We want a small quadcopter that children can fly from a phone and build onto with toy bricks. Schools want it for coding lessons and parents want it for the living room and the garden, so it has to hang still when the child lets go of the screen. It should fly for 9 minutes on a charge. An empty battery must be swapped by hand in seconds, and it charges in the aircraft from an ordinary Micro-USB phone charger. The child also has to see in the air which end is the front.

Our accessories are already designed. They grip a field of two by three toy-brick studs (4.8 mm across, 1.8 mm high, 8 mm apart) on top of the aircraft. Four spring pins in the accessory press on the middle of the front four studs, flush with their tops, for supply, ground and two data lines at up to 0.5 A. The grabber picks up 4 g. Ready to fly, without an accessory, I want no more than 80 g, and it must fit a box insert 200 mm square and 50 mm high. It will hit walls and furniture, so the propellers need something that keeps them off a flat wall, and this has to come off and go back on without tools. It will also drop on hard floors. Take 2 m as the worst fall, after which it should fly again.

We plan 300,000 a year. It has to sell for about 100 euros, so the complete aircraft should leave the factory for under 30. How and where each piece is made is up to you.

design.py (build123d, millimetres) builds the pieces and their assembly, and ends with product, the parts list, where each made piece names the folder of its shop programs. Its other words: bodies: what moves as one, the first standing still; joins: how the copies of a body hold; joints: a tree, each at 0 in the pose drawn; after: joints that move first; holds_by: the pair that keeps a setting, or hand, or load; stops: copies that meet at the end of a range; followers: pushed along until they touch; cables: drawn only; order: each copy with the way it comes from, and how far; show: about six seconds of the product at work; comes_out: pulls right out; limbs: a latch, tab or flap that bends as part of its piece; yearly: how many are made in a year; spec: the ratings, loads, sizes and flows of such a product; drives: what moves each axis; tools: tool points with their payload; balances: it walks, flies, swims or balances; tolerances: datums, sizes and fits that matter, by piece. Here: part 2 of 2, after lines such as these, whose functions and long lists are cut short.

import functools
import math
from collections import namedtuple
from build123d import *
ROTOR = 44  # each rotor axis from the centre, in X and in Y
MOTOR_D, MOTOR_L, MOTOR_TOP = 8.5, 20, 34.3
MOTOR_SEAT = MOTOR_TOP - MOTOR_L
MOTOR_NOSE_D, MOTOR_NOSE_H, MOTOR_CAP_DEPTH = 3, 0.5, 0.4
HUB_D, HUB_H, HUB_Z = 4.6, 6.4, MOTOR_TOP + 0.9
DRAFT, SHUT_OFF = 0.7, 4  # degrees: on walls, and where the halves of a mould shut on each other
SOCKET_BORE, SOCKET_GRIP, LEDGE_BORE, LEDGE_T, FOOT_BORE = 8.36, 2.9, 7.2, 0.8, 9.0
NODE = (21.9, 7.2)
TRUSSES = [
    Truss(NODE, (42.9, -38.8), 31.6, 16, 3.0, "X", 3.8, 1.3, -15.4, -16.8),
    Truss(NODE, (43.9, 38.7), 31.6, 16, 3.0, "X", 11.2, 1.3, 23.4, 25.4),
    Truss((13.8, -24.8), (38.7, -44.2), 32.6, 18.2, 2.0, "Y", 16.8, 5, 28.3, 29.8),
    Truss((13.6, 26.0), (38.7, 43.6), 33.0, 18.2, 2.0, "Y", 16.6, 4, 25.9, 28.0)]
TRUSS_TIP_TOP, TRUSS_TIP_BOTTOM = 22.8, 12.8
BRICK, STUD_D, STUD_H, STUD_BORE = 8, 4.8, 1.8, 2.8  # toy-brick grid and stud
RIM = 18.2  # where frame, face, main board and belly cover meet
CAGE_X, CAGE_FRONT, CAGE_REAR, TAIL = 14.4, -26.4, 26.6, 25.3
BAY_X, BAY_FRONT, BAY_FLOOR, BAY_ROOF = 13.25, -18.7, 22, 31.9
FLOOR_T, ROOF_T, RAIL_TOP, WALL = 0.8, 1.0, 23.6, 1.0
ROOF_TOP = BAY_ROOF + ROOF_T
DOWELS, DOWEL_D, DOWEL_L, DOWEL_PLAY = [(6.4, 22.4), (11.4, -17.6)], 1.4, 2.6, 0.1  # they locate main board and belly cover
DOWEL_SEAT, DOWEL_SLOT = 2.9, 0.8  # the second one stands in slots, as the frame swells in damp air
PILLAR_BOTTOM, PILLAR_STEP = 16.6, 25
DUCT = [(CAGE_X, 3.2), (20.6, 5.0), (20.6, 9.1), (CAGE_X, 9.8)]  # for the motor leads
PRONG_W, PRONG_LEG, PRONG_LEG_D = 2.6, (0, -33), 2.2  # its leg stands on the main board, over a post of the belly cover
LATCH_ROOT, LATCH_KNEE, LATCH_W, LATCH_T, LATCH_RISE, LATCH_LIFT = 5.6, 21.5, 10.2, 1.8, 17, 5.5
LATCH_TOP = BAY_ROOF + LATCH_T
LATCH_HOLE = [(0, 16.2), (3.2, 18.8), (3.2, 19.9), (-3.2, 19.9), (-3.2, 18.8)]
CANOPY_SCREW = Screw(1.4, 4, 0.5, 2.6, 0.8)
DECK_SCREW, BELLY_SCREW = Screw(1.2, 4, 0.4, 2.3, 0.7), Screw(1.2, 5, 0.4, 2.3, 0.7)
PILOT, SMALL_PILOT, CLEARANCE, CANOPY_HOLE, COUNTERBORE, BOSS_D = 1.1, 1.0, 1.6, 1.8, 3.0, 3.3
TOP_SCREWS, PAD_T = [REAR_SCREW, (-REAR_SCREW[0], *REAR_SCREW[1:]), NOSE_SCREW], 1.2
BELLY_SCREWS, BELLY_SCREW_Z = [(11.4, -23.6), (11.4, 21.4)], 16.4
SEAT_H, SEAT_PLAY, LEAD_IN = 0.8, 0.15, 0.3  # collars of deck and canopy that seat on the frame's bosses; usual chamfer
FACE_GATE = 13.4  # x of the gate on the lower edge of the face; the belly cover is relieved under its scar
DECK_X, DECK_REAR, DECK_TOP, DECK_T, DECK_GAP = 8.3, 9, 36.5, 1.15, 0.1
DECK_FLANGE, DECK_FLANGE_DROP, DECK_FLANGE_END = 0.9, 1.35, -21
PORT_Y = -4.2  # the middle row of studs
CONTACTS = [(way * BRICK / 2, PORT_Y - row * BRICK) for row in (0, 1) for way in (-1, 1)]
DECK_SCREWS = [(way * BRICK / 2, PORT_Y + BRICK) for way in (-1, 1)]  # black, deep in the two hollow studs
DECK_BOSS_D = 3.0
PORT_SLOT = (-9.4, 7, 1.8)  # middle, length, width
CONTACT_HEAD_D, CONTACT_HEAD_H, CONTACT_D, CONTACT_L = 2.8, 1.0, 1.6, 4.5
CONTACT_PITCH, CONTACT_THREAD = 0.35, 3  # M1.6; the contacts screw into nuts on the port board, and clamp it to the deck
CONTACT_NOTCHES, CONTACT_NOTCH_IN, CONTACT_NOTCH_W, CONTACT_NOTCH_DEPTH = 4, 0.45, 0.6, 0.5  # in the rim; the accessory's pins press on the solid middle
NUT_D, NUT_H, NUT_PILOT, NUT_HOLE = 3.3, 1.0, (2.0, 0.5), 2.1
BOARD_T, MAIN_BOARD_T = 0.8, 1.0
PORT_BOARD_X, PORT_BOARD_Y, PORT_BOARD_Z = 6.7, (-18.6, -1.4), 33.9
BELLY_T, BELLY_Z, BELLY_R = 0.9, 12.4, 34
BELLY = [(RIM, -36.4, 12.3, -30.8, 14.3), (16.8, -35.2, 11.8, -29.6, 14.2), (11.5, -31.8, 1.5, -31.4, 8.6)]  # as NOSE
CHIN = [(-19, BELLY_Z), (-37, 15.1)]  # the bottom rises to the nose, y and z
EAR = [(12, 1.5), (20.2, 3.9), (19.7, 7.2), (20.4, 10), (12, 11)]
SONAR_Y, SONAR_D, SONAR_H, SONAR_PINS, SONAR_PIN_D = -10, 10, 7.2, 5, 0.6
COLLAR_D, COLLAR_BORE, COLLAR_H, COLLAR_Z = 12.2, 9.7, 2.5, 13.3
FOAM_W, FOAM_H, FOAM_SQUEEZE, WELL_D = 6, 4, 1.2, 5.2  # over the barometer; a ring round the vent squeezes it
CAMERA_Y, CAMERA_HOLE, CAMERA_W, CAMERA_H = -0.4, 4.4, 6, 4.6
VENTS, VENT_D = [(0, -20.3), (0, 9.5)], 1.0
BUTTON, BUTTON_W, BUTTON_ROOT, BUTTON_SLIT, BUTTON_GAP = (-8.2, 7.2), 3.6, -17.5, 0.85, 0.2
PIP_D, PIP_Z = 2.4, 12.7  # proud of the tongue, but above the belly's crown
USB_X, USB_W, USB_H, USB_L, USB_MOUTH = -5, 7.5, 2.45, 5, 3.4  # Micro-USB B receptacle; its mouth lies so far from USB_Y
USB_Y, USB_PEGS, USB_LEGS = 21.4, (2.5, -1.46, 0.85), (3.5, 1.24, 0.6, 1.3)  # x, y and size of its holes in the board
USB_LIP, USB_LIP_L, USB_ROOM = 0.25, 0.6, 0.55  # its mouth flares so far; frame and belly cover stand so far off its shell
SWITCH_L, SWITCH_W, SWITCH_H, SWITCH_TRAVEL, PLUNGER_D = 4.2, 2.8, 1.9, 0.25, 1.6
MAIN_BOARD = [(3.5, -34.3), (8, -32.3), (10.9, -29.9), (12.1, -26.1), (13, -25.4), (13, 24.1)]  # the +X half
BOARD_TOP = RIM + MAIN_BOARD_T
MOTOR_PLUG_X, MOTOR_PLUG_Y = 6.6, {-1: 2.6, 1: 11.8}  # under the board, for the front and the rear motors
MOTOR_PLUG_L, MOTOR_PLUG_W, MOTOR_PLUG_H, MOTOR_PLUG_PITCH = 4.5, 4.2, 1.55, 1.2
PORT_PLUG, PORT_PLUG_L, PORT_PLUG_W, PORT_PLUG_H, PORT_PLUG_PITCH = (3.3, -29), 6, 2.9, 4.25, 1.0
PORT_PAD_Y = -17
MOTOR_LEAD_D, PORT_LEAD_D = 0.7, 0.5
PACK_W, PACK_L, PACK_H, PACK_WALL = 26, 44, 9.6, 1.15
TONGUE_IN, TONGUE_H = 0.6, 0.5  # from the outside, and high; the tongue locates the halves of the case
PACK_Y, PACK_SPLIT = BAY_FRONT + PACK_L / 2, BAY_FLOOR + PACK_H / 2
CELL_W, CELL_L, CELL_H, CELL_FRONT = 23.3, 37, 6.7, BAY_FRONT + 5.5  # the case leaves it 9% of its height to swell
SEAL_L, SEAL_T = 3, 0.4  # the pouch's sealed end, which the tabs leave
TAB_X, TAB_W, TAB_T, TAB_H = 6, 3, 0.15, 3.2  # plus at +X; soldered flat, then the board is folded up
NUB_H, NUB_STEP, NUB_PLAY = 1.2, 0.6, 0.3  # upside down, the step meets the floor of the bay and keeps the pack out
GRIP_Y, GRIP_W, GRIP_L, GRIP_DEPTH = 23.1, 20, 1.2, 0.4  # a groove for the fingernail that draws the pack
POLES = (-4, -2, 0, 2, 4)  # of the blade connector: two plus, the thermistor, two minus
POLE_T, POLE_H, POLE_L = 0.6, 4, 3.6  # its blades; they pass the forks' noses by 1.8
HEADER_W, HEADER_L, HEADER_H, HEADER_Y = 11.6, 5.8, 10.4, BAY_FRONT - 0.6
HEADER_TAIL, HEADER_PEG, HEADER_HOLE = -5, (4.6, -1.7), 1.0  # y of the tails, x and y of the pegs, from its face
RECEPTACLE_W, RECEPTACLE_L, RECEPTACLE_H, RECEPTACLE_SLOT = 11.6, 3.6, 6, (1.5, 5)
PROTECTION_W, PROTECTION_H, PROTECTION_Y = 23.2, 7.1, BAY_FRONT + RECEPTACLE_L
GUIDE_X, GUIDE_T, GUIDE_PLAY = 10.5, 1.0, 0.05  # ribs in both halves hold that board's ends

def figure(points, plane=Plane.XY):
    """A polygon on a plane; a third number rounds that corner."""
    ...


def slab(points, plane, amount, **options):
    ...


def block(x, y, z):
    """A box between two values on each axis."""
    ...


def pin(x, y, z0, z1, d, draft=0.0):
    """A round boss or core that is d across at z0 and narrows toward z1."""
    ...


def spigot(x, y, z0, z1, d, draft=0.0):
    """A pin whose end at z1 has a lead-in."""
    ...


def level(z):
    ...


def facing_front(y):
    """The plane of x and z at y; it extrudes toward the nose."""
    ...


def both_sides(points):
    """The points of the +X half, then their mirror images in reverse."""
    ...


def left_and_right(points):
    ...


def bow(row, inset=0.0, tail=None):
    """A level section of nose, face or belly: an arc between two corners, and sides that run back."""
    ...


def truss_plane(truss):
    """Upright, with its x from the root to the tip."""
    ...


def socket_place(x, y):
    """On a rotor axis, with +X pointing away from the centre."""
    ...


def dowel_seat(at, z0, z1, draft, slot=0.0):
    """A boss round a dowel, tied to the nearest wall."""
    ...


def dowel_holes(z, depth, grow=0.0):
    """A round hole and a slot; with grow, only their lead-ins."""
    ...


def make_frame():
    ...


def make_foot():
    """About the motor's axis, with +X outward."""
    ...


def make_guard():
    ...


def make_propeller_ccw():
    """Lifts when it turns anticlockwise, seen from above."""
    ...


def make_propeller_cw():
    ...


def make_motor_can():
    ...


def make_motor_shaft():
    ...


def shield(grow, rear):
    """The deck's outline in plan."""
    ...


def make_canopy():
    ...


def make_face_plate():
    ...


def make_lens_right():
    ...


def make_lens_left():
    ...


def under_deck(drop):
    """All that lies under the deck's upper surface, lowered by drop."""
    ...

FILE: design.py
@functools.cache
def make_deck():
    wide, inner = DECK_X + DECK_FLANGE, DECK_X - 1.1
    with BuildPart() as deck:
        extrude(level(25) * shield(0, DECK_REAR), 15)
        add(under_deck(0), mode=Mode.INTERSECT)
        add(under_deck(DECK_FLANGE_DROP + 0.1), mode=Mode.SUBTRACT)
        add(block((-wide, wide), (DECK_FLANGE_END, DECK_REAR), (ROOF_TOP, DECK_TOP)) & under_deck(DECK_FLANGE_DROP))
        add(block((-inner, inner), (-27, DECK_REAR - WALL), (30, DECK_TOP)) & under_deck(DECK_T) & extrude(level(25) * shield(-1, DECK_REAR), 15, mode=Mode.PRIVATE), mode=Mode.SUBTRACT)
        add(block((-LATCH_W / 2 - 0.4, LATCH_W / 2 + 0.4), (0, DECK_REAR + 1), (30, LATCH_TOP + 0.6)), mode=Mode.SUBTRACT)  # room for the latch to lift
        with Locations((0, PORT_Y, DECK_TOP)), GridLocations(BRICK, BRICK, 2, 3):
            Cylinder(STUD_D / 2, STUD_H, align=(Align.CENTER, Align.CENTER, Align.MIN))
        fillet(deck.edges().group_by(Axis.Z)[-1], 0.25)
        top = DECK_TOP + STUD_H
        for x, y in CONTACTS:
            add(pin(x, y, DECK_TOP - 0.5, PORT_BOARD_Z + BOARD_T, BOSS_D + 0.3))
            add(pin(x, y, top, top - CONTACT_HEAD_H, CONTACT_HEAD_D + 0.1), mode=Mode.SUBTRACT)
            add(pin(x, y, top, ROOF_TOP, CONTACT_D + 0.2), mode=Mode.SUBTRACT)
        for at in DECK_SCREWS:
            seat, bore = DECK_TOP - DECK_T, DECK_BOSS_D + SEAT_PLAY
            add(pin(*at, seat, seat - SEAT_H, bore + 1.7) - pin(*at, seat, seat - SEAT_H, bore) - pin(*at, seat - SEAT_H, seat - SEAT_H + LEAD_IN, bore + 0.5, 45))
            add(pin(*at, top, DECK_TOP, STUD_BORE), mode=Mode.SUBTRACT)
            add(pin(*at, top, ROOF_TOP, DECK_SCREW.d + 0.2), mode=Mode.SUBTRACT)
        with BuildSketch(level(ROOF_TOP)):
            with Locations((0, PORT_SLOT[0])):
                RectangleRounded(PORT_SLOT[2], PORT_SLOT[1], 0.5)
        extrude(amount=5, mode=Mode.SUBTRACT)
    return deck.part


# ---------------------------------------------------------------- belly

@functools.cache
def belly_body(inset):
    """Below the rim: faceted sides and chin over a barrel-shaped bottom."""
    rows = [(BELLY[0][0] + bool(inset), *BELLY[0][1:]), (BELLY[1][0] + 0.45 * inset, *BELLY[1][1:]), (BELLY[2][0] + 0.45 * inset, *BELLY[2][1:])]
    with BuildPart() as body:
        loft([bow(row, inset, TAIL - (RIM - row[0]) * 0.02) for row in rows], ruled=True)
        with Locations((0, 0, BELLY_Z + BELLY_R)):
            Cylinder(BELLY_R - inset, 100, rotation=(90, 0, 0), mode=Mode.INTERSECT)
        (y0, z0), (y1, z1) = CHIN
        split(bisect_by=Plane((0, y0, z0 + inset), x_dir=(1, 0, 0), z_dir=(0, z1 - z0, y0 - y1)), keep=Keep.TOP)
    return body.part


def button_slit():
    x, y = BUTTON
    with BuildSketch(level(10)) as slit:
        for grow, mode in ((BUTTON_SLIT, Mode.ADD), (0, Mode.SUBTRACT)):
            with Locations((x, y)):
                Circle(BUTTON_W / 2 + grow, mode=mode)
                Rectangle(x - BUTTON_ROOT, BUTTON_W + 2 * grow, align=(Align.MAX, Align.CENTER), mode=mode)
    return slit.sketch


def usb_opening():
    """Open to the rim, so that the cover goes on over the wide side of the socket."""
    half = USB_W / 2 + USB_ROOM
    return block((USB_X - half, USB_X + half), (TAIL - 2.5, TAIL + 0.5), (RIM - USB_H - USB_ROOM, RIM + USB_ROOM))


def gate_relief():
    return block((FACE_GATE - 1.5, FACE_GATE + 1.5), (CAGE_FRONT - 1.6, CAGE_FRONT + 0.2), (RIM - 0.5, RIM + 1))


@functools.cache
def make_belly():
    ears = [slab([(way * x, y) for x, y in EAR], level(PILLAR_BOTTOM - BELLY_T), BELLY_T) for way in (1, -1)]
    with BuildPart() as belly:
        add(belly_body(0))
        add(belly_body(BELLY_T), mode=Mode.SUBTRACT)
        add(ears)
        for way in (1, -1):
            add(block(sorted((way * 11, way * 16)), (DUCT[0][1] + 0.5, DUCT[-1][1] + 0.3), (PILLAR_BOTTOM, RIM + 1)), mode=Mode.SUBTRACT)
        for x, y in left_and_right(BELLY_SCREWS):
            add(pin(x, y, RIM, 12, COUNTERBORE + 1.6, -1) & belly_body(0.3))
            add(pin(x, y, BELLY_SCREW_Z, 10, COUNTERBORE, -1), mode=Mode.SUBTRACT)
            add(pin(x, y, 10, RIM + 1, CLEARANCE), mode=Mode.SUBTRACT)
        add(pin(0, SONAR_Y, 10, RIM, SONAR_D + 0.6), mode=Mode.SUBTRACT)
        add([pin(0, CAMERA_Y, 10, RIM, CAMERA_HOLE), pin(0, CAMERA_Y, BELLY_Z, BELLY_Z + 0.5, CAMERA_HOLE + 0.8, 45)], mode=Mode.SUBTRACT)
        add([dowel_seat(at, RIM, BELLY_Z, -DRAFT, slot) & belly_body(0.3) for at, slot in zip(DOWELS, (0, DOWEL_SLOT))])
        add([dowel_holes(RIM, MAIN_BOARD_T - DOWEL_L - 0.3), dowel_holes(RIM, -LEAD_IN, LEAD_IN - 0.05)], mode=Mode.SUBTRACT)
        well_top = RIM - FOAM_H + FOAM_SQUEEZE
        add(pin(*VENTS[0], BELLY_Z + 0.8, well_top, WELL_D, 1) - pin(*VENTS[0], BELLY_Z, well_top, WELL_D - 2.4, -1))
        add(pin(*PRONG_LEG, BELLY_Z + 2, RIM, PRONG_LEG_D + 0.2, 1) & belly_body(0.3))
        add(gate_relief(), mode=Mode.SUBTRACT)
        add([pin(*at, 10, RIM, VENT_D) for at in VENTS], mode=Mode.SUBTRACT)
        extrude(button_slit(), 10, mode=Mode.SUBTRACT)
        add(pin(*BUTTON, 13.9, RIM - SWITCH_H - BUTTON_GAP, 1.8, 2))  # presses the power switch
        add(spigot(*BUTTON, 14, PIP_Z, PIP_D, 5))
        add(usb_opening(), mode=Mode.SUBTRACT)
    return belly.part


@functools.cache
def make_sonar_collar():
    with BuildPart() as collar:
        revolve(figure([(COLLAR_BORE / 2, 0), (COLLAR_D / 2, 0), (COLLAR_D / 2 - 0.1, COLLAR_H, 0.5), (COLLAR_BORE / 2, COLLAR_H)], Plane.XZ), Axis.Z)
    return collar.part


@functools.cache
def make_barometer_foam():
    with BuildPart() as foam:
        with BuildSketch():
            RectangleRounded(FOAM_W, FOAM_W, 1)
        extrude(amount=FOAM_H)
    return foam.part


# ---------------------------------------------------------------- boards and what is soldered to them

@functools.cache
def make_main_board():
    with BuildPart() as board:
        extrude(figure(both_sides(MAIN_BOARD)), MAIN_BOARD_T)
        holes = [*[(*at, CLEARANCE) for at in left_and_right(BELLY_SCREWS)],
                 *[(x, HEADER_Y + y, HEADER_HOLE) for x, y in [*left_and_right([HEADER_PEG]), *[(x, HEADER_TAIL) for x in POLES]]],
                 *[(0, SONAR_Y + way * SONAR_PINS / 2, SONAR_PIN_D + 0.2) for way in (1, -1)],
                 *[(USB_X + x, USB_Y + y, d) for x, y, d in left_and_right([USB_PEGS])]]
        add([dowel_holes(0, MAIN_BOARD_T), *[pin(x, y, 0, MAIN_BOARD_T, d) for x, y, d in holes]], mode=Mode.SUBTRACT)
        with BuildSketch():
            for x, y, width, length in left_and_right([USB_LEGS]):
                with Locations((USB_X + x, USB_Y + y)):
                    SlotOverall(length, width, 90)
        extrude(amount=MAIN_BOARD_T, mode=Mode.SUBTRACT)
    return board.part


@functools.cache
def make_port_board():
    with BuildPart() as board:
        extrude(figure(both_sides([(PORT_BOARD_X, y) for y in PORT_BOARD_Y])), BOARD_T)
        add([pin(*at, 0, BOARD_T, NUT_HOLE) for at in CONTACTS], mode=Mode.SUBTRACT)
    return board.part


@functools.cache
def make_protection_board():
    with BuildPart() as board:
        with BuildSketch():
            Rectangle(PROTECTION_W, PROTECTION_H)
        extrude(amount=BOARD_T)
    return board.part


def star(d):
    """The corners of a six-lobed drive recess."""
    return [((d / 2 if k % 2 else 0.34 * d) * math.cos(k * math.pi / 6), (d / 2 if k % 2 else 0.34 * d) * math.sin(k * math.pi / 6)) for k in range(12)]


def contact_profile():
    head, shank = CONTACT_HEAD_D / 2, CONTACT_D / 2
    return [(0, -CONTACT_L), (shank - 0.15, -CONTACT_L), (shank, 0.15 - CONTACT_L), (shank, 0), (head, 0), (head, CONTACT_HEAD_H - 0.2), (head - 0.2, CONTACT_HEAD_H), (0, CONTACT_HEAD_H)]


@functools.cache
def make_port_contact():
    with BuildPart() as contact:
        revolve(figure(contact_profile(), Plane.XZ), Axis.Z)
        with Locations((0, 0, CONTACT_HEAD_H)), PolarLocations(CONTACT_HEAD_D / 2, CONTACT_NOTCHES, 45):
            Box(2 * CONTACT_NOTCH_IN, CONTACT_NOTCH_W, 2 * CONTACT_NOTCH_DEPTH, mode=Mode.SUBTRACT)
    return contact.part


@functools.cache
def make_port_nut():
    """Hangs from the port board's underside at z = 0."""
    with BuildPart() as nut:
        add([pin(0, 0, 0, -NUT_H, NUT_D), pin(0, 0, 0, NUT_PILOT[1], NUT_PILOT[0])])
        Hole(CONTACT_D / 2)
    return nut.part


def screw_body(size):
    head, shank, length = size.head_d / 2, size.d / 2, size.length
    with BuildPart() as screw:
        revolve(figure([(0, -length), (shank - 0.2, -length), (shank, 0.3 - length), (shank, 0), (head, 0), (head, size.head_h, 0.35), (0, size.head_h)], Plane.XZ), Axis.Z)
        extrude(figure(star(size.d + 0.1), level(size.head_h)), 0.2 - size.head_h, mode=Mode.SUBTRACT)
    return screw.part


@functools.cache
def make_canopy_screw():
    return screw_body(CANOPY_SCREW)


@functools.cache
def make_deck_screw():
    return screw_body(DECK_SCREW)


@functools.cache
def make_belly_screw():
    return screw_body(BELLY_SCREW)


@functools.cache
def make_sonar():
    """Hangs from the board's underside at z = 0."""
    with BuildPart() as sonar:
        add(pin(0, 0, 0, -SONAR_H, SONAR_D))
        fillet(sonar.edges().group_by(Axis.Z)[0], 0.5)
        add(pin(0, 0, -SONAR_H, 0.5 - SONAR_H, SONAR_D - 2.4), mode=Mode.SUBTRACT)
        with Locations((0, 0, 0.5 - SONAR_H)), GridLocations(1.1, 1.1, 5, 5):  # the grille
            Box(0.7, 0.7, 0.6, mode=Mode.SUBTRACT)
        add([pin(0, way * SONAR_PINS / 2, 0, MAIN_BOARD_T + 0.6, SONAR_PIN_D) for way in (1, -1)])
    return sonar.part


@functools.cache
def make_camera():
    with BuildPart() as camera:
        Box(CAMERA_W, CAMERA_W, CAMERA_H / 2, align=(Align.CENTER, Align.CENTER, Align.MAX))
        add(pin(0, 0, 0, -CAMERA_H, CAMERA_W - 1))
        add(pin(0, 0, -CAMERA_H, 0.5 - CAMERA_H, 2.6, 45), mode=Mode.SUBTRACT)
    return camera.part


def usb_section(grow):
    """The narrow side of the shell lies on the board."""
    half, low = USB_W / 2 + grow, -USB_H - grow
    return both_sides([(half - 0.9, grow), (half, grow - 0.9), (half, low)])


@functools.cache
def make_usb_socket():
    """Micro-USB B: it takes a plug of 6.9 x 1.85. The mouth is at y = 0."""
    with BuildPart() as socket:
        extrude(figure(usb_section(0), Plane.XZ), USB_L)
        loft([figure(usb_section(USB_LIP), Plane.XZ), figure(usb_section(0), facing_front(-USB_LIP_L))])
        extrude(figure(usb_section(-0.28), Plane.XZ), USB_L - 1.5, mode=Mode.SUBTRACT)
        loft([figure(usb_section(USB_LIP - 0.28), Plane.XZ), figure(usb_section(-0.28), facing_front(-USB_LIP_L))], mode=Mode.SUBTRACT)
        add(block((-2.5, 2.5), (1 - USB_L, -0.8), (0.6 - USB_H, 1.2 - USB_H)))
        add([pin(x, y - USB_MOUTH, -0.2, BOARD_T, d - 0.25) for x, y, d in left_and_right([USB_PEGS])])
        for x, y, width, length in left_and_right([USB_LEGS]):
            with Locations((x, y - USB_MOUTH, -0.9)):
                Box(width / 2, length - 0.4, BOARD_T + 0.9, align=(Align.CENTER, Align.CENTER, Align.MIN))
    return socket.part


@functools.cache
def make_power_switch():
    with BuildPart() as switch:
        Box(SWITCH_L, SWITCH_W, SWITCH_H - 0.5, align=(Align.CENTER, Align.CENTER, Align.MAX))
        add(pin(0, 0, -0.5, -SWITCH_H, PLUNGER_D + 0.06), mode=Mode.SUBTRACT)
    return switch.part


@functools.cache
def make_switch_plunger():
    with BuildPart() as plunger:
        add(pin(0, 0, -0.5 - SWITCH_TRAVEL, -SWITCH_H, PLUNGER_D))
    return plunger.part


def motor_plug_shape(grow):
    """Its nose is narrow, so it goes in one way only. The leads leave along +X."""
    end, half = MOTOR_PLUG_L / 2, MOTOR_PLUG_W / 2 - 0.5 + grow
    side = [(0.6 - end - grow, half - 0.5), (1.4 - end - grow, half - 0.5), (1.4 - end - grow, half), (end - 0.5 + grow, half), (end - 0.5 + grow, half - 0.4), (end, half - 0.4)]
    return [*side, *[(x, -y) for x, y in reversed(side)]]


@functools.cache
def make_motor_socket():
    with BuildPart() as socket:
        Box(MOTOR_PLUG_L, MOTOR_PLUG_W, MOTOR_PLUG_H, align=(Align.CENTER, Align.CENTER, Align.MIN))
        extrude(figure(motor_plug_shape(0), level(0.3)), MOTOR_PLUG_H, mode=Mode.SUBTRACT)
    return socket.part


@functools.cache
def make_motor_plug():
    with BuildPart() as plug:
        extrude(figure(motor_plug_shape(0.01), level(0.3)), MOTOR_PLUG_H - 0.2)
    return plug.part


def port_plug_shape(grow):
    """One corner is cut, so it goes in one way only."""
    x, y = PORT_PLUG_L / 2 - 0.5 + grow, PORT_PLUG_W / 2 - 0.5 + grow
    return [(-x, -y), (x - 0.6, -y), (x, 0.6 - y), (x, y), (-x, y)]


@functools.cache
def make_port_socket():
    with BuildPart() as socket:
        Box(PORT_PLUG_L, PORT_PLUG_W, PORT_PLUG_H, align=(Align.CENTER, Align.CENTER, Align.MIN))
        extrude(figure(port_plug_shape(0), level(1.2)), PORT_PLUG_H, mode=Mode.SUBTRACT)
    return socket.part


@functools.cache
def make_port_plug():
    with BuildPart() as plug:
        extrude(figure(port_plug_shape(0.01), level(1.2)), PORT_PLUG_H)
    return plug.part


@functools.cache
def make_battery_header():
    """Stands on the main board, with its face at y = 0."""
    middle = PACK_SPLIT - BOARD_TOP
    with BuildPart() as header:
        add(block((-HEADER_W / 2, HEADER_W / 2), (-HEADER_L, 0), (0, HEADER_H)))
        chamfer(header.edges().filter_by(Axis.X).group_by(Axis.Z)[-1].sort_by(Axis.Y)[0], 3)
        for x in POLES:
            with BuildSketch(Plane.YZ.offset(x)):
                with Locations((0, middle)):
                    Rectangle(POLE_L, POLE_H, align=(Align.MIN, Align.CENTER))
            extrude(amount=POLE_T / 2, both=True)
        chamfer(header.edges().filter_by(Axis.Z).group_by(Axis.Y)[-1], 0.2)
        add([*[pin(x, HEADER_TAIL, 0, -MAIN_BOARD_T - 0.7, HEADER_HOLE - 0.2) for x in POLES],
             *[pin(*at, 0, -MAIN_BOARD_T, HEADER_HOLE - 0.1) for at in left_and_right([HEADER_PEG])]])
    return header.part


@functools.cache
def make_battery_receptacle():
    """Its face is at y = 0. In each slot the noses of a fork pinch the blade."""
    width, height = RECEPTACLE_SLOT
    slot = both_sides([(width / 2, 0), (width / 2, 0.5), (POLE_T / 2, 1.1), (POLE_T / 2, 1.5), (width / 2 - 0.2, RECEPTACLE_L - 0.2)])
    with BuildPart() as receptacle:
        Box(RECEPTACLE_W, RECEPTACLE_L, RECEPTACLE_H, align=(Align.CENTER, Align.MIN, Align.CENTER))
        add([slab([(x + u, v) for u, v in slot], Plane.XY, height / 2, both=True) for x in POLES], mode=Mode.SUBTRACT)
    return receptacle.part


# ---------------------------------------------------------------- battery

def terminal_notch(way):
    """The part of the receptacle's window that lies in one half of the case. It narrows away from the split."""
    with BuildPart() as notch:
        with BuildSketch(level(-way)), Locations((0, -PACK_L / 2)):
            Rectangle(RECEPTACLE_W + 0.9, 4)
        extrude(amount=1.15 + RECEPTACLE_H / 2, dir=(0, 0, way), taper=SHUT_OFF)
    return notch.part


def case_half(way):
    """A tray from the split at z = 0, up or down, with its half of the joint, of the receptacle's window and of the board's guides."""
    depth, inner = PACK_H / 2, PACK_W / 2 - PACK_WALL
    front, rear = PROTECTION_Y - PACK_Y - GUIDE_PLAY, PROTECTION_Y - PACK_Y + BOARD_T + GUIDE_PLAY
    guide = lambda y, out: [(y, way * depth - way * PACK_WALL / 2), (y + out * GUIDE_T, way * depth - way * PACK_WALL / 2),
                            (y + out * (GUIDE_T - 0.05), way * 0.8), (y + out * LEAD_IN, way * 0.8), (y + out * 0.03, way * 1.3)]
    with BuildPart() as half:
        with BuildSketch():
            RectangleRounded(PACK_W, PACK_L, 1.2)
        extrude(amount=depth, dir=(0, 0, way), taper=DRAFT)
        fillet(half.edges().group_by(Axis.Z)[-(way > 0)], 0.6)
        with BuildSketch():
            RectangleRounded(PACK_W - 2 * TONGUE_IN, PACK_L - 2 * TONGUE_IN, 0.6)
        extrude(amount=TONGUE_H + 0.1 * (way > 0), taper=DRAFT, mode=Mode.SUBTRACT if way > 0 else Mode.ADD)
        with BuildSketch(level(-way * TONGUE_H)):
            RectangleRounded(PACK_W - 2 * PACK_WALL, PACK_L - 2 * PACK_WALL, 0.3)
        extrude(amount=depth - PACK_WALL + TONGUE_H, dir=(0, 0, way), taper=DRAFT, mode=Mode.SUBTRACT)
        add(terminal_notch(way), mode=Mode.SUBTRACT)
        add([slab(guide(y, out), Plane.YZ.offset(x), inner + 0.3 - GUIDE_X) for y, out in ((front, -1), (rear, 1)) for x in (GUIDE_X, -inner - 0.3)])
    return half.part


@functools.cache
def make_battery_tray():
    return case_half(-1)


@functools.cache
def make_battery_lid():
    tip, catch, half = LATCH_HOLE[0][1] + 1.1 - PACK_Y, LATCH_HOLE[2][1] - NUB_PLAY - PACK_Y, LATCH_HOLE[2][0] - 0.5
    top = PACK_H / 2
    with BuildPart() as lid:
        add(case_half(1))
        nub = slab(both_sides([(0.7, tip), (half, catch - 0.6), (half, catch)]), level(top - 0.2), 2)
        add(nub & slab([(tip, top - 0.2), (tip, top + NUB_STEP), (tip + 1.2, top + NUB_H), (catch + 1, top + NUB_H), (catch + 1, top - 0.2)], Plane.YZ, 5, both=True))
        with BuildSketch(level(top)), Locations((0, GRIP_Y - PACK_Y)):
            SlotOverall(GRIP_W, GRIP_L)
        extrude(amount=-GRIP_DEPTH, taper=5, mode=Mode.SUBTRACT)
    return lid.part


@functools.cache
def make_cell():
    """With its sealed end, and its two flat tabs bent up against the protection board."""
    board, low = PROTECTION_Y + BOARD_T - CELL_FRONT, (SEAL_T - TAB_T) / 2
    tab = [(0.5, low), (board, low, 0.5), (board, TAB_H), (board + TAB_T, TAB_H), (board + TAB_T, low + TAB_T, 0.5 - TAB_T), (0.5, low + TAB_T)]
    with BuildPart() as cell:
        add(block((-CELL_W / 2, CELL_W / 2), (SEAL_L, CELL_L), (0, CELL_H)))
        fillet(cell.edges().filter_by(Axis.Y), 1.5)
        add(block((1.5 - CELL_W / 2, CELL_W / 2 - 1.5), (0, SEAL_L), (0, SEAL_T)))
        add([slab(tab, Plane.YZ.offset(way * TAB_X), TAB_W / 2, both=True) for way in (1, -1)])
    return cell.part


# ---------------------------------------------------------------- leads

def lead(corners, d, finish, radius):
    """A wire through corners, with each of them rounded."""
    corners = [Vector(c) for c in corners]
    ways = [(b - a).normalized() for a, b in zip(corners, corners[1:])]
    points = [(corners[0], ways[0])]
    for corner, before, after in zip(corners[1:], ways, ways[1:]):
        reach = max(radius * math.tan(math.radians(before.get_angle(after)) / 2), 0.6)
        points += [(corner - before * reach, before), (corner + after * reach, after)]
    points.append((corners[-1], ways[-1]))
    kept = [p for p, q in zip(points, points[1:] + [None]) if q is None or p is points[0] or (q[0] - p[0]).length > 0.3]
    return {"d": d, "finish": finish, "through": [["airframe", tuple(at), tuple(way)] for at, way in kept]}


def motor_lead(x, y, side, finish):
    """From the motor's end cap along the groove, and in under the cage's rail to the plug. side: 1 for the wire on the outside of the bend."""
    truss = TRUSSES[y > 0]
    plane, length = truss_plane(truss), math.dist(truss.root, truss.tip)
    aside = plane.z_dir * (y * side * MOTOR_LEAD_D / 2)
    groove = lambda s: Vector(*truss.root, truss.bottom + 0.85 + (TRUSS_TIP_BOTTOM - truss.bottom) * s / length) + plane.x_dir * s + aside
    lane = NODE[1] - 0.2 + y * (0.85 - side * 0.4)
    turn = groove((lane - groove(0).Y) / plane.x_dir.Y)
    cap = Vector(ROTOR, y * ROTOR, MOTOR_SEAT + MOTOR_CAP_DEPTH) + plane.x_dir * 2.2 + aside * 2
    plug = Vector(MOTOR_PLUG_X + MOTOR_PLUG_L / 2, MOTOR_PLUG_Y[y] - y * side * MOTOR_PLUG_PITCH / 2, RIM - 1)
    knee = plug + Vector(1.7 - side * 0.2, 0, 0)
    corners = [cap, cap - Vector(0, 0, 2.9), groove(length), turn, (knee.X + abs(lane - knee.Y), lane, plug.Z), knee, plug]
    return lead([(x * Vector(c).X, Vector(c).Y, Vector(c).Z) for c in corners], MOTOR_LEAD_D, finish, 2.5)


def port_lead(k, finish):
    x, y = PORT_PLUG[0] + (k - 1.5) * PORT_PLUG_PITCH, PORT_PLUG[1]
    z = PORT_BOARD_Z - PORT_LEAD_D / 2
    return lead([(x, PORT_PAD_Y, z), (x, -23, z), (x, y, 30.4), (x, y, BOARD_TOP + 1.2 + PORT_PLUG_H)], PORT_LEAD_D, finish, 2.5)


ROTORS = {"front left": (-1, -1), "front right": (1, -1), "rear right": (1, 1), "rear left": (-1, 1)}
SPIN = {name: x * y for name, (x, y) in ROTORS.items()}  # 1: anticlockwise from above

if __name__ == "__main__":
    sockets = [socket_place(*corner) for corner in ROTORS.values()]
    motors = [socket * Pos(0, 0, MOTOR_TOP) for socket in sockets]
    hubs = [socket * Location((0, 0, HUB_Z), (0, 0, 90)) for socket in sockets]
    plugs = [Location((x * MOTOR_PLUG_X, MOTOR_PLUG_Y[y], RIM), (180, 0, 90 - 90 * x)) for x, y in ROTORS.values()]
    assembly = Compound(children=[
        Location() * make_frame(),  # Frame-1
        *[socket * make_foot() for socket in sockets],  # Foot
        *[socket * Rot(0, 0, -45) * make_guard() for socket in sockets],  # Guard
        *[motor * make_motor_can() for motor in motors[::2]],  # Motor CCW
        *[motor * make_motor_can() for motor in motors[1::2]],  # Motor CW
        *[motor * make_motor_shaft() for motor in motors[::2]],  # Motor shaft CCW
        *[motor * make_motor_shaft() for motor in motors[1::2]],  # Motor shaft CW
        hubs[0] * make_propeller_ccw(),  # White propeller CCW-1
        hubs[1] * make_propeller_cw(),  # White propeller CW-1
        hubs[2] * make_propeller_ccw(),  # Black propeller CCW-1
        hubs[3] * make_propeller_cw(),  # Black propeller CW-1
        Location((0, 0, RIM)) * make_main_board(),  # Main board-1
        Location((0, SONAR_Y, RIM)) * make_sonar(),  # Sonar-1
        Location((0, SONAR_Y, COLLAR_Z)) * make_sonar_collar(),  # Sonar collar-1
        Location((0, CAMERA_Y, RIM)) * make_camera(),  # Camera-1
        Location((*VENTS[0], RIM - FOAM_H)) * make_barometer_foam(),  # Barometer foam-1
        Location((USB_X, USB_Y + USB_MOUTH, RIM)) * make_usb_socket(),  # USB socket-1
        Location((*BUTTON, RIM)) * make_power_switch(),  # Power switch-1
        Location((*BUTTON, RIM)) * make_switch_plunger(),  # Switch plunger-1
        *[plug * make_motor_socket() for plug in plugs],  # Motor socket
        *[plug * make_motor_plug() for plug in plugs],  # Motor plug
        Location((*PORT_PLUG, BOARD_TOP)) * make_port_socket(),  # Port socket-1
        Location((*PORT_PLUG, BOARD_TOP)) * make_port_plug(),  # Port plug-1
        Location((0, HEADER_Y, BOARD_TOP)) * make_battery_header(),  # Battery header-1
        Location() * make_belly(),  # Belly cover-1
        *[Location((*at, BELLY_SCREW_Z), (180, 0, 0)) * make_belly_screw() for at in left_and_right(BELLY_SCREWS)],  # Belly screw
        Location() * make_deck(),  # Stud deck-1
        Location((0, 0, PORT_BOARD_Z)) * make_port_board(),  # Port board-1
        *[Location((*at, PORT_BOARD_Z)) * make_port_nut() for at in CONTACTS],  # Port nut
        *[Location((*at, DECK_TOP + STUD_H - CONTACT_HEAD_H)) * make_port_contact() for at in CONTACTS],  # Port contact

        *[Location((*at, DECK_TOP)) * make_deck_screw() for at in DECK_SCREWS],  # Deck screw
        Location() * make_canopy(),  # Canopy-1
        Location() * make_face_plate(),  # Face-1
        Location() * make_lens_left(),  # Left eye lens-1
        Location() * make_lens_right(),  # Right eye lens-1
        *[Location(at) * make_canopy_screw() for at in TOP_SCREWS],  # Canopy screw
        Location((0, PACK_Y, PACK_SPLIT)) * make_battery_tray(),  # Battery tray-1
        Location((0, PACK_Y, PACK_SPLIT)) * make_battery_lid(),  # Battery lid-1
        Location((0, CELL_FRONT, BAY_FLOOR + PACK_WALL)) * make_cell(),  # Cell-1
        Location((0, PROTECTION_Y, PACK_SPLIT), (-90, 0, 0)) * make_protection_board(),  # Protection board-1
        Location((0, BAY_FRONT, PACK_SPLIT)) * make_battery_receptacle(),  # Battery receptacle-1
    ])


def copies(name, count):
    return [f"{name}-{k + 1}" for k in range(count)]


def made(folder, material, finish, **more):
    return {"folder": folder, "material": material, "finish": finish, **more}


def bought(name, material, finish, grams, **more):
    return {"bought": name, "material": material, "finish": finish, "grams": grams, **more}


def screw(size, finish):
    thread = {"male": True, "d": size.d, "pitch": -size.pitch, "from": [0, 0, 0], "to": [0, 0, -size.length]}
    return bought(f"thread-forming screw for plastics {size.d} x {size.length}, low Torx head", "steel", finish, 0.06, threads=[thread])


MOTOR_NAME = "coreless motor 8.5 x 20, shaft 1, 3.7 V, 2.2 A, 46000 rpm, "
SWITCH_NAME = "tact switch 4.2 x 2.8 x 1.9, 3 N, C&K KMR231G"
CANS = ["Motor CCW-1", "Motor CW-1", "Motor CCW-2", "Motor CW-2"]
SHAFTS = ["Motor shaft CCW-1", "Motor shaft CW-1", "Motor shaft CCW-2", "Motor shaft CW-2"]
PROPELLERS = ["White propeller CCW-1", "White propeller CW-1", "Black propeller CCW-1", "Black propeller CW-1"]
ON_TOP = ["Port socket-1", "Battery header-1"]
UNDERNEATH = [*copies("Motor socket", 4), "Sonar-1", "Camera-1", "USB socket-1", "Power switch-1"]
UP, DOWN = [0, 0, 1], [0, 0, -1]

product = {
    "name": "Mini quadcopter drone with a toy-brick accessory port",
    "yearly": 300000,
    "balances": True,
    "pieces": {
        "Frame": made("frame", "PA6", "#262626 plastic"),
        "Guard": made("guard", "PA6", "#262626 plastic", flexible=True),
        "Foot": made("foot", "TPE", "black rubber"),
        "White propeller CCW": made("propeller_ccw", "PA6", "white plastic"),
        "White propeller CW": made("propeller_cw", "PA6", "white plastic"),
        "Black propeller CCW": made("propeller_ccw", "PA6", "#262626 plastic"),
        "Black propeller CW": made("propeller_cw", "PA6", "#262626 plastic"),
        "Canopy": made("canopy", "PC-ABS", "white plastic"),
        "Face": made("face", "PC-ABS", "#1c1c1c plastic"),
        "Left eye lens": made("lens_left", "PC", "#b4f020 plastic"),
        "Right eye lens": made("lens_right", "PC", "#b4f020 plastic"),
        "Stud deck": made("deck", "ABS", "#303030 plastic"),
        "Port contact": made("port_contact", "brass C260", "gold",
                             threads=[{"male": True, "d": CONTACT_D, "pitch": CONTACT_PITCH, "from": [0, 0, CONTACT_THREAD - CONTACT_L], "to": [0, 0, -CONTACT_L]}]),
        "Port nut": bought("surface-mount nut M1.6 x 1, Wuerth 9774010633", "steel, tin plated", "tin", 0.06,
                           threads=[{"male": False, "d": CONTACT_D, "pitch": CONTACT_PITCH, "from": [0, 0, NUT_PILOT[1]], "to": [0, 0, -NUT_H]}]),
        "Port board": made("port_board", "FR4", "black"),
        "Belly cover": made("belly", "PC-ABS", "#262626 plastic"),
        "Main board": made("main_board", "FR4", "green"),
        "Battery header": bought("blade battery header, right angle, 5 poles, pitch 2, 6 A a pole", "plastic and gold-plated brass", "black plastic", 0.8),
        "Battery receptacle": bought("blade battery receptacle, upright, 5 poles, pitch 2, 6 A a pole", "plastic and gold-plated bronze", "black plastic", 0.4),
        "Sonar collar": made("sonar_collar", "silicone", "black rubber"),
        "Barometer foam": made("barometer_foam", "foam", "dark grey foam"),
        "Battery tray": made("battery_tray", "PC-ABS V0", "#141414 plastic"),
        "Battery lid": made("battery_lid", "PC-ABS V0", "#141414 plastic"),
        "Protection board": made("protection_board", "FR4", "green"),
        "Cell": bought("lithium polymer pouch cell 672337, 3.7 V, 0.55 Ah, 2.04 Wh, 20 C, charge 2 C", "aluminium foil", "aluminium", 12.5),
        "Motor CCW": bought(MOTOR_NAME + "anticlockwise", "steel, nickel plated", "nickel", 4.9),
        "Motor CW": bought(MOTOR_NAME + "clockwise", "steel, nickel plated", "nickel", 4.9),
        "Motor shaft CCW": bought(MOTOR_NAME + "anticlockwise", "stainless steel", "steel", 0.18),
        "Motor shaft CW": bought(MOTOR_NAME + "clockwise", "stainless steel", "steel", 0.18),
        "Sonar": bought("ultrasonic transducer 40 kHz, 10 mm, open type", "aluminium", "aluminium", 0.7),
        "Camera": bought("VGA camera module 6 x 6, 60 frames a second, 8-bit parallel, 3 V, reflow type", "plastic", "black plastic", 0.2),
        "USB socket": bought("Micro-USB B receptacle, Molex 105017-0001", "stainless steel", "nickel", 0.25),
        "Power switch": bought(SWITCH_NAME, "plastic", "black plastic", 0.02),
        "Switch plunger": bought(SWITCH_NAME, "plastic", "black plastic", 0.01),
        "Motor socket": bought("Pico-EZmate header, 2 poles, 3 A, Molex 78171-0002", "plastic", "black plastic", 0.04),
        "Motor plug": bought("Pico-EZmate plug, 2 poles, 3 A, Molex 78172-0002", "plastic", "white plastic", 0.03),
        "Port socket": bought("JST SH header, 4 poles, 1 A, BM04B-SRSS-TB", "plastic", "ivory plastic", 0.1),
        "Port plug": bought("JST SH plug, 4 poles, 1 A, SHR-04V-S", "plastic", "white plastic", 0.05),
        "Canopy screw": screw(CANOPY_SCREW, "nickel"),
        "Deck screw": screw(DECK_SCREW, "blackened steel"),
        "Belly screw": screw(BELLY_SCREW, "nickel"),
    },
    "bodies": {
        "airframe": ["Frame-1"],
        **{f"{name} rotor": [shaft, propeller] for name, shaft, propeller in zip(ROTORS, SHAFTS, PROPELLERS)},
        "battery": ["Battery tray-1", "Battery lid-1", "Cell-1", "Protection board-1", "Battery receptacle-1"],
        "plunger": ["Switch plunger-1"],
    },
    "joins": [
        *[[can, "Frame-1", "press"] for can in CANS],
        *[[propeller, shaft, "press"] for propeller, shaft in zip(PROPELLERS, SHAFTS)],
        *[[foot, "Frame-1", "press"] for foot in copies("Foot", 4)],
        *[[guard, "Frame-1", "snap"] for guard in copies("Guard", 4)],
        *[[part, "Main board-1", "solder"] for part in ON_TOP + UNDERNEATH],
        *[[plug, socket, "press"] for plug, socket in zip(copies("Motor plug", 4), copies("Motor socket", 4))],  # the connector's own friction lock
        ["Port plug-1", "Port socket-1", "press"],  # the connector's own friction lock
        ["Sonar collar-1", "Sonar-1", "press"],
        ["Barometer foam-1", "Main board-1", "glue"],  # a ring of transfer tape round the sensor
        *[[nut, "Port board-1", "solder"] for nut in copies("Port nut", 4)],  # by reflow, before the board meets the deck
        *[[part, "Protection board-1", "solder"] for part in ("Battery receptacle-1", "Cell-1")],
        ["Face-1", "Canopy-1", "press"],  # two pegs keep it until cage, belly cover and canopy shut it in
        ["Left eye lens-1", "Face-1", "press"],  # a tab of the frame stands behind each lens
        ["Right eye lens-1", "Face-1", "press"],
        ["Cell-1", "Battery tray-1", "glue"],  # double-sided tape
        ["Battery lid-1", "Battery tray-1", "weld"],  # ultrasonic; the energy director on the tongue, which melts away, is left off
    ],
    "joints": [
        *[{"name": f"{name} rotor", "type": "hinge", "on": "airframe", "moves": f"{name} rotor", "at": [x * ROTOR, y * ROTOR, MOTOR_TOP], "axis": [0, 0, SPIN[name]]} for name, (x, y) in ROTORS.items()],
        {"name": "battery", "type": "slide", "on": "airframe", "moves": "battery", "at": [0, PACK_Y, PACK_SPLIT], "axis": [0, 1, 0], "range": [0, 48],
         "after": {"latch": LATCH_LIFT}, "comes_out": True, "holds_by": ["Frame-1", "Battery lid-1"]},  # the latch catches the lid's nub
        {"name": "switch", "type": "slide", "on": "airframe", "moves": "plunger", "at": [*BUTTON, RIM - SWITCH_H], "axis": UP, "range": [0, SWITCH_TRAVEL]},
    ],
    "stops": [{"joint": "battery", "at": 0, "between": ["Battery tray-1", "Frame-1"]}],
    "limbs": [{"name": "latch", "of": "Frame-1", "box": [[-LATCH_W / 2 - 0.3, LATCH_ROOT, BAY_ROOF - 0.2], [LATCH_W / 2 + 0.3, 33, 38]],
               "at": [0, LATCH_ROOT, BAY_ROOF + LATCH_T / 2], "axis": [1, 0, 0], "range": [0, LATCH_LIFT]},
              {"name": "power button", "of": "Belly cover-1", "box": [[BUTTON_ROOT, BUTTON[1] - BUTTON_W / 2 - 0.05, 10], [BUTTON[0] + BUTTON_W / 2 + 0.05, BUTTON[1] + BUTTON_W / 2 + 0.05, RIM]],
               "at": [BUTTON_ROOT, BUTTON[1], PILLAR_BOTTOM - BELLY_T / 2], "axis": [0, -1, 0], "range": [0, 2.8]}],
    "followers": [{"joint": "switch", "between": ["Switch plunger-1", "Belly cover-1"], "toward": -1}],
    # Direct drive, 0.77 mN m an ampere. The peak is at the drivers' limit of 2.5 A, where this propeller turns at 20,000 rpm and lifts 32 g;
    # it hovers at 15,000 rpm and 1.4 A. All are estimates
    "drives": [{"joint": f"{name} rotor", "by": [can, shaft], "rated": 0.0017, "peak": 0.0019, "speed": 20000 * 6} for name, can, shaft in zip(ROTORS, CANS, SHAFTS)],
    "tools": [{"on": "Stud deck-1", "at": [0, PORT_Y, DECK_TOP + STUD_H], "payload_kg": 0.004}],  # what the grabber accessory lifts; its own mass is left out
    # Rails
    #   VBAT   3.7 V, 4.0 A mean and 10.8 A peak (the cell gives 11): cell tabs, protection board (opens at 16 A or under 2.5 V; fuse 15 A),
    #          two blades a pole, planes of the main board. The middle blade carries the pack's thermistor to the charger.
    #   VBUS   5 V: Micro-USB socket to the switching charger; 0.5 A from a computer, 0.9 A from an adapter.
    #   VSYS   3.7 V, 0.8 A: VBAT through the main switch, a MOSFET that the power button latches. Off, the pack gives 30 microamperes.
    #   +3V0   0.3 A: regulator on VSYS, for flight controller, radio, vision processor, memory, camera, inertial sensor and barometer.
    #   VPORT  3.7 V, 0.5 A: VSYS through a resettable fuse to the stud port.
    # Loads
    #   Motors     2.2 A each: a low-side MOSFET with flyback diode, a 3 A Pico-EZmate plug (plus on pin 2) and two leads in the groove of a side truss.
    #              A shunt and a comparator end each pulse at 2.5 A, so a blocked motor never takes its 5.2 A.
    #   Stud port  supply, ground and two data lines: JST SH plug, four leads, port board, four nuts, four contacts.
    #   Sonar, camera, eye LEDs, power switch: soldered to the main board.
    #   There are no brakes, encoders or stop button: after a blow, with a blocked rotor or on command the controller switches
    #   all MOSFETs off. Their pins float in reset, and pull-downs keep them off.
    "cables": [
        *[motor_lead(x, y, side, finish) for name, (x, y) in ROTORS.items()
          for side, finish in zip((1, -1), ("white plastic", "black plastic") if SPIN[name] > 0 else ("blue plastic", "red plastic"))],
        *[port_lead(k, f"{colour} plastic") for k, colour in enumerate(("red", "white", "green", "black"))],
    ],
    "order": [
        {"put": ["Frame-1"]},
        *[{"put": [can, shaft], "from": UP, "travel": 15} for can, shaft in zip(CANS, SHAFTS)],
        {"put": copies("Foot", 4), "from": DOWN, "travel": 12},  # once each motor's leads are pressed into their groove
        {"group": "electronics", "steps": [
            {"put": ["Main board-1"]},
            {"put": ON_TOP, "from": UP, "travel": 5},
            {"put": [*UNDERNEATH, "Switch plunger-1"], "from": DOWN, "travel": 5},
            {"put": ["Sonar collar-1", "Barometer foam-1"], "from": DOWN, "travel": 8}]},
        {"put": ["@electronics"], "from": DOWN, "travel": 30},
        {"put": copies("Motor plug", 4), "from": DOWN, "travel": 5},  # the frame lies on its back, with the board on its dowels and rests
        {"put": ["Belly cover-1"], "from": DOWN, "travel": 15},
        {"put": copies("Belly screw", 4), "from": DOWN, "travel": 10},
        {"group": "port card", "steps": [
            {"put": ["Port board-1"]},
            {"put": copies("Port nut", 4), "from": DOWN, "travel": 4}]},
        {"group": "port", "steps": [
            {"put": ["Stud deck-1"]},
            {"put": ["@port card"], "from": DOWN, "travel": 8},
            {"put": copies("Port contact", 4), "from": UP, "travel": 8}]},
        {"put": ["@port"], "from": UP, "travel": 12},
        {"put": copies("Deck screw", 2), "from": UP, "travel": 10},
        {"put": ["Port plug-1"], "path": [[0, 0, 3.5], [6, 0, 0], [0, 0, 20]]},
        {"group": "eyes", "steps": [
            {"put": ["Face-1"]},
            {"put": ["Left eye lens-1", "Right eye lens-1"], "from": [0, 1, 0], "travel": 14}]},
        {"group": "head", "steps": [
            {"put": ["Canopy-1"]},
            {"put": ["@eyes"], "path": [[0, 18, 0], [0, 0, -20]]}]},
        {"put": ["@head"], "path": [[0, -0.6, 0.6], [0, -16, 4], [0, 0, 25]]},
        {"put": copies("Canopy screw", 3), "from": UP, "travel": 10},
        {"group": "core", "steps": [
            {"put": ["Protection board-1"]},
            {"put": ["Battery receptacle-1"], "from": [0, -1, 0], "travel": 5},
            {"put": ["Cell-1"], "from": [0, 1, 0], "travel": 8}]},
        {"group": "pack", "steps": [
            {"put": ["Battery tray-1"]},
            {"put": ["@core"], "from": UP, "travel": 12},
            {"put": ["Battery lid-1"], "from": UP, "travel": 12}]},
        {"put": ["@pack"], "from": [0, 1, 0], "travel": 55},
        {"put": PROPELLERS, "from": UP, "travel": 10},
        *[{"put": [guard], "from": [x, y, 0], "travel": 25} for guard, (x, y) in zip(copies("Guard", 4), ROTORS.values())],
    ],
    "show": [
        {"light": True, "seconds": 0.5},
        *[{"move": {f"{name} rotor": 360 * turns for name, turns in zip(ROTORS, stage)}, "seconds": 1.4, "steady": True}
          for stage in ((1, 1, 1, 1), (4, 4, 4, 4), (8, 6, 8, 6), (11, 9, 13, 11))],
    ],
    "tolerances": {"Frame": {"features": [{"at": [x * ROTOR, y * ROTOR, MOTOR_SEAT + 0.4], "d": SOCKET_BORE, "size": [-0.045, 0.045]} for x, y in ROTORS.values()]}},
    "spec": {"grams": 72, "size": [180, 180, 41], "volts": 3.7, "watts": 14.9, "run_hours": 0.136, "use": "toy, outdoor"},
}
